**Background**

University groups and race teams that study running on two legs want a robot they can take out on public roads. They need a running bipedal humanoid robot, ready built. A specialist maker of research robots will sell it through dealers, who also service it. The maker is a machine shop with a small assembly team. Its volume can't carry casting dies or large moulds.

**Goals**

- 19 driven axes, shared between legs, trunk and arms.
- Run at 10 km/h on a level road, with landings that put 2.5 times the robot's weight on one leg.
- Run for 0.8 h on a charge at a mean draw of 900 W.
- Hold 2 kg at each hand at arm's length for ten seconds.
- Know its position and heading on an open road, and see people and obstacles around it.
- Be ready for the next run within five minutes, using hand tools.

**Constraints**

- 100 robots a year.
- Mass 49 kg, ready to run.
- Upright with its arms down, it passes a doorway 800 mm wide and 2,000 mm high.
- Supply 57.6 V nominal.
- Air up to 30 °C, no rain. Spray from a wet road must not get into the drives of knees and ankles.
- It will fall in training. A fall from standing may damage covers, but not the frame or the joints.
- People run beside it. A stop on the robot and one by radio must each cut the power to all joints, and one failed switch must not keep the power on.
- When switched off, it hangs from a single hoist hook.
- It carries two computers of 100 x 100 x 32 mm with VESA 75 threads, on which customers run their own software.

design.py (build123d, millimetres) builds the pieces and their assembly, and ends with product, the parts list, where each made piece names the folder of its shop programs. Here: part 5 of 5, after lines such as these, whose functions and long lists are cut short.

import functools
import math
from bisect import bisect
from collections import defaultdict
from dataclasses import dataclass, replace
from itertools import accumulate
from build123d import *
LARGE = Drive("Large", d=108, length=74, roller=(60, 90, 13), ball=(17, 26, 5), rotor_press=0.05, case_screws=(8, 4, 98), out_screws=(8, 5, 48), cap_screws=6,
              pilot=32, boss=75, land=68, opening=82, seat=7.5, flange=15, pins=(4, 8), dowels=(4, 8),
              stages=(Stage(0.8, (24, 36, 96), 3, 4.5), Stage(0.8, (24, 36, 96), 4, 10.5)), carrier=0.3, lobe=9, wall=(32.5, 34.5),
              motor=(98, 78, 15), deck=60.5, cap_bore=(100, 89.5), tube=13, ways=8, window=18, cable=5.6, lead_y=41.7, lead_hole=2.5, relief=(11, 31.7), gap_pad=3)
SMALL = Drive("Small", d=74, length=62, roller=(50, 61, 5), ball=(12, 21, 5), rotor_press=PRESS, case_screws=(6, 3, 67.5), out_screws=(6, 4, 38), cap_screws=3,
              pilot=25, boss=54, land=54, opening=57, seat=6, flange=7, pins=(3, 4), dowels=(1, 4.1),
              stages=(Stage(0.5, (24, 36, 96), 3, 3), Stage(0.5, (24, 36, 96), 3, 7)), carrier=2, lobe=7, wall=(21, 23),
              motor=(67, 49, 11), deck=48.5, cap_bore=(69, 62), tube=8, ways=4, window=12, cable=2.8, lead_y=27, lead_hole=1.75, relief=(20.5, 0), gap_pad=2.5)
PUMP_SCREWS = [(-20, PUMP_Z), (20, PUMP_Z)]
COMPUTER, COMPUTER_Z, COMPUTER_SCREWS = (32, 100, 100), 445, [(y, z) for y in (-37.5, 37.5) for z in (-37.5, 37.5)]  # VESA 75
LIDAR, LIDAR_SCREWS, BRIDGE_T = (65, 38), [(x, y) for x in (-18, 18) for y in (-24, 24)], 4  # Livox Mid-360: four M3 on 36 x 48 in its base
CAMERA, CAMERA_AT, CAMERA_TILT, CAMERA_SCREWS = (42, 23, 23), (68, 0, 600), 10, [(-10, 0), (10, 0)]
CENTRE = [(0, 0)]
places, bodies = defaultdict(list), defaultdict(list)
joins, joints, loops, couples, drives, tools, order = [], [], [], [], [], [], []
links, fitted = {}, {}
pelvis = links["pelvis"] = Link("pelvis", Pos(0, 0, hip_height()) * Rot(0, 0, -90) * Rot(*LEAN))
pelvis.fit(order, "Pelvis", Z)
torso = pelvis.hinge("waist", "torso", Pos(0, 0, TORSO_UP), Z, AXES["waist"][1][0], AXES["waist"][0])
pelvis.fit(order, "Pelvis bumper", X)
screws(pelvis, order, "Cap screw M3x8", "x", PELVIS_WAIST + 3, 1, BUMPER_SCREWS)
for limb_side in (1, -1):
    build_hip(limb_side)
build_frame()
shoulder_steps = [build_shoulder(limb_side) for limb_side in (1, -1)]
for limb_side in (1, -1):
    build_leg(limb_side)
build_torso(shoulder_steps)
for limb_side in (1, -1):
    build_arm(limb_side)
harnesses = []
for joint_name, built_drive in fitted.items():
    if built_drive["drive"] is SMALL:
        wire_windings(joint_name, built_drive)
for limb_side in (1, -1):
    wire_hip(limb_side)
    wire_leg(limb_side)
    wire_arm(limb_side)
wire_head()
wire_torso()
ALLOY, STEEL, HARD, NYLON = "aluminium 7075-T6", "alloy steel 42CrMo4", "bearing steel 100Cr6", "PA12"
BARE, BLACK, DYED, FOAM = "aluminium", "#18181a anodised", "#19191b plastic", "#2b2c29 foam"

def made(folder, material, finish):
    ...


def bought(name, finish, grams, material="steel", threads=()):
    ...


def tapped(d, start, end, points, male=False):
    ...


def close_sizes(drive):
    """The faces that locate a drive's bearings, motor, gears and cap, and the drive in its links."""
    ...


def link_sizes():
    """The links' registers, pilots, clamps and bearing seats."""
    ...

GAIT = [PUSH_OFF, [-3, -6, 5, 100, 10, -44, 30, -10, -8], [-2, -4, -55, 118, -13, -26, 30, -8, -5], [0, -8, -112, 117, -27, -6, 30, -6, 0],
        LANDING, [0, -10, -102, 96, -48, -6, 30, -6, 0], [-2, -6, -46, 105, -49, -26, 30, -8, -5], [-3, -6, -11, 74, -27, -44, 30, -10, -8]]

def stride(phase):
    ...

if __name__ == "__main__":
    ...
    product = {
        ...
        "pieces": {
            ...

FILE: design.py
            "Chest bar": made("chest_bar", "aluminium 6061-T4", BLACK),
            "Pelvis bumper": made("pelvis_bumper", NYLON, DYED),
            "Belly shell": made("belly_shell", NYLON, DYED),
            "Lower back shell": made("lower_back_shell", NYLON, DYED),
            "Chest shell": made("chest_shell", NYLON, DYED),
            "Upper back shell": made("upper_back_shell", NYLON, DYED),
            "Back pack": made("back_pack", NYLON, DYED),
            "Pump box": made("pump_box", NYLON, DYED),
            "Head frame": made("head_frame", NYLON, DYED),
            "Head dome": made("head_dome", NYLON, DYED),
            "Head rim": made("head_rim", NYLON, "#ff5a1e plastic"),
            "Ball hand": made("ball_hand", "rubber EPDM", "black rubber"),
            "Heel pad": made("heel_pad", "rubber EPDM", "#5a6428 rubber"),
            "Toe pad": made("toe_pad", "rubber EPDM", "black rubber"),
            "Hip pad": made("hip_pad", "foam", FOAM),
            "Hip crown pad": made("hip_crown_pad", "foam", FOAM),
            "Thigh pad": made("thigh_pad", "foam", FOAM),
            "Shoulder pad": made("shoulder_pad", "foam", FOAM),
            "Elbow pad": made("elbow_pad", "foam", FOAM),
            "Chest pad": made("chest_pad", "foam", FOAM),
            "Bib pad": made("bib_pad", "foam", FOAM),
            "Race bib": made("race_bib", "fabric", "#2f5cae fabric"),
            "Hip wrap": made("hip_wrap", "foam", FOAM),
            "Shoulder wrap": made("shoulder_wrap", "foam", FOAM),
            "Arm wrap": made("arm_wrap", "foam", FOAM),
            "Thigh band": made("thigh_band", "fabric", "#ff5a1e fabric"),
            "Wrist band": made("wrist_band", "fabric", "#ff5a1e fabric"),
            "Lifting strap": made("lifting_strap", "fabric", "#161616 fabric"),
            "Pull loop": made("pull_loop", "fabric", "#161616 fabric"),
            "Knee bush": bought("PTFE-lined bronze flanged bush 15 x 17 x 9", "bronze", 5, "phosphor bronze"),
            "Ankle bush": bought("PTFE-lined bronze flanged bush 12 x 14 x 9", "bronze", 4, "phosphor bronze"),
            "Knee rod bush": bought("PTFE-lined bronze bush 12 x 14 x 12", "bronze", 4, "phosphor bronze"),
            "Ankle rod bush": bought("PTFE-lined bronze bush 8 x 10 x 8", "bronze", 2, "phosphor bronze"),
            "Pin 12x24": made("knee_rod_pin", HARD, "steel"),
            "Pin 8x16": made("ankle_rod_pin", HARD, "steel"),
            "Circlip 12": bought("internal circlip DIN 472 12 x 1", "stainless steel", 0.4, "stainless spring steel 301") | {"flexible": True},
            "Circlip 8": bought("internal circlip DIN 472 8 x 0.8", "stainless steel", 0.15, "stainless spring steel 301") | {"flexible": True},
            "Needle bearing": bought("drawn cup needle roller bearing HK3512, 35 x 42 x 12", "steel", 27),
            "Needle bearing ring": bought("hardened bearing inner ring IR 30 x 35 x 13", "steel", 25),
            "Crank bearing outer": {"bought": "BEARING 6001"},
            "Crank bearing inner": {"bought": "BEARING 6001"},
            "Dowel 3x10": {"bought": "ISO2338 3x10"},
            "Dowel 5x12": {"bought": "ISO2338 5x12"},
            "Insert M4": {"bought": "INSERT M4x8"},
            "Battery": bought("lithium-ion battery pack 57.6 V 7.5 Ah 432 Wh with BMS, power button, 30 A fuse and thermistor", DYED, 2600, "plastic"),
            "Motion computer": bought("mini computer 12 V 28 W with fan and RS-485 ports, VESA 75", "dark grey paint", 450, "aluminium", tapped(4, 0, 9, COMPUTER_SCREWS)),
            "Navigation computer": bought("mini computer 12 V 28 W with fan and RS-485 ports, VESA 75", "dark grey paint", 450, "aluminium", tapped(4, 0, 9, COMPUTER_SCREWS)),
            "Inertial unit": bought("inertial measuring unit 12 V 0.5 W", "red paint", 15, "aluminium"),
            "Stop receiver": bought("radio stop receiver 12 V 0.5 W with relay contact", "#c9c6b8 plastic", 35, "plastic"),
            "Depth camera": bought("stereo depth camera 5 V 2 W, USB", BLACK, 60, "aluminium", tapped(3, 0, 5, CAMERA_SCREWS)),
            "Satellite receiver": bought("RTK GNSS receiver for two antennas, 5 V 1.5 W, USB", "dark grey paint", 30, "aluminium"),
            "Fill coupling": bought("hose coupling with shut-off valve for 8 mm hose", "white plastic", 4, "plastic"),
            "Lidar": bought("3D lidar 360 x 59 degrees 12 V 6.5 W", "dark grey paint", 265, "aluminium", tapped(3, LIDAR[1], LIDAR[1] - 5, LIDAR_SCREWS)),
            "Satellite antenna": bought("GNSS antenna 88 mm with M5 mount", "white plastic", 110, "plastic", tapped(5, 0, 11, CENTRE)),
            "Mist pump": bought("brushless diaphragm pump 12 V 5 W, 3 bar, two outlets", DYED, 220, "plastic", tapped(3, 0, 8, [(y, 0) for y, _ in PUMP_SCREWS])),
            "Water bladder": bought("hydration bladder 1.5 l, empty", "grey plastic", 120, "TPU"),
            "Bladder clip": bought("slide clip for a hydration bladder", "#ff5a1e plastic", 20, "plastic"),
            "Mist nozzle": bought("anti-drip misting nozzle 0.3 mm, banjo with M5 stud and two push-ins for 4 mm hose", "stainless steel", 7, threads=tapped(5, 0, -3, CENTRE, male=True)),
            "Ankle nozzle": bought("anti-drip misting nozzle 0.2 mm with push-in for 4 mm hose", "stainless steel", 5),
            "Hose clip": bought("worm-drive hose clip DIN 3017, 70 to 90 x 9", "stainless steel", 20, "stainless steel"),
            "Lead saddle": made("lead_saddle", NYLON, DYED),
            "Stop button": bought("emergency stop button 16 mm, two break contacts", "red plastic", 20, "plastic", [dict(male=True, d=16, pitch=1, to=[0, 0, -12]) | {"from": [0, 0, 0]}]),
            "Stop button nut": bought("panel nut M16 x 1", DYED, 1, "plastic", [dict(male=False, d=16, pitch=1, to=[0, 0, -4]) | {"from": [0, 0, 0]}]),
            "Board spacer": bought("spacer 3.2 x 6 x 6", BARE, 0.4, "aluminium"),
            "Power board": made("power_board", "FR4", "green plastic"),
            "Nape pad": made("nape_pad", "foam", "#171717 foam"),
            "Pack strap": made("pack_strap", "fabric", "#ff5a1e fabric"),
            "Arm cuff": made("arm_cuff", "fabric", "#1d1d1e fabric"),
            "Battery plug": bought("XT60 angled plug with hood", "#d2691e plastic", 14, "plastic"),
            "Timing tag": bought("race timing tag, self-adhesive", "#c4c2b8 plastic", 8, "plastic"),
            "Left forearm sleeve": made("left_forearm_sleeve", NYLON, DYED),
            "Right forearm sleeve": made("right_forearm_sleeve", NYLON, DYED),
            "Battery liner": made("battery_liner", "foam", FOAM),
            "Strap anchor": made("strap_anchor", "stainless steel 304", "stainless steel"),
            "Lower web": made("lower_web", ALLOY, BLACK),
            "Upper web": made("upper_web", ALLOY, BLACK),
            "Cap screw M2.5x6": {"bought": "ISO4762 M2.5x6 with thread lock"},
            "Cap screw M3x8": {"bought": "ISO4762 M3x8 with thread lock"},
            "Cap screw M3x10": {"bought": "ISO4762 M3x10 with thread lock"},
            "Cap screw M3x14": {"bought": "ISO4762 M3x14 with thread lock"},
            "Cap screw M3x25": {"bought": "ISO4762 M3x25 with thread lock"},
            "Cap screw M4x10": {"bought": "ISO4762 M4x10 with thread lock"},
            "Cap screw M4x16": {"bought": "ISO4762 M4x16 with thread lock"},
            "Cap screw M4x20": {"bought": "ISO4762 M4x20 with thread lock"},
            "Cap screw M5x12": {"bought": "ISO4762 M5x12 with thread lock"},
            "Cap screw M5x16": {"bought": "ISO4762 M5x16 with thread lock"},
            "Cap screw M6x25": {"bought": "ISO4762 M6x25 with thread lock"},
            "Button screw M5x12": {"bought": "ISO7380 M5x12 with thread lock"},
            "Flat screw M3x6": {"bought": "ISO10642 M3x6 with thread lock"},
            "Flat screw M3x8": {"bought": "ISO10642 M3x8 with thread lock"},
            "Flat screw M4x10": {"bought": "ISO10642 M4x10 with thread lock"},
        },
        "bodies": bodies, "joins": joins, "joints": joints, "loops": loops, "couples": couples,
        "drives": drives, "tools": tools, "balances": True,
        "harnesses": harnesses, "order": order, "show": [stride(phase + 1) for phase in range(2 * len(GAIT))],
        "tolerances": {piece: {"general": "ISO 2768-mK"} | sizes for piece, sizes in (close_sizes(LARGE) | close_sizes(SMALL) | link_sizes()).items()},
        "spec": {"grams": 49000, "volts": 57.6, "watts": 900, "run_hours": 0.8},
    }
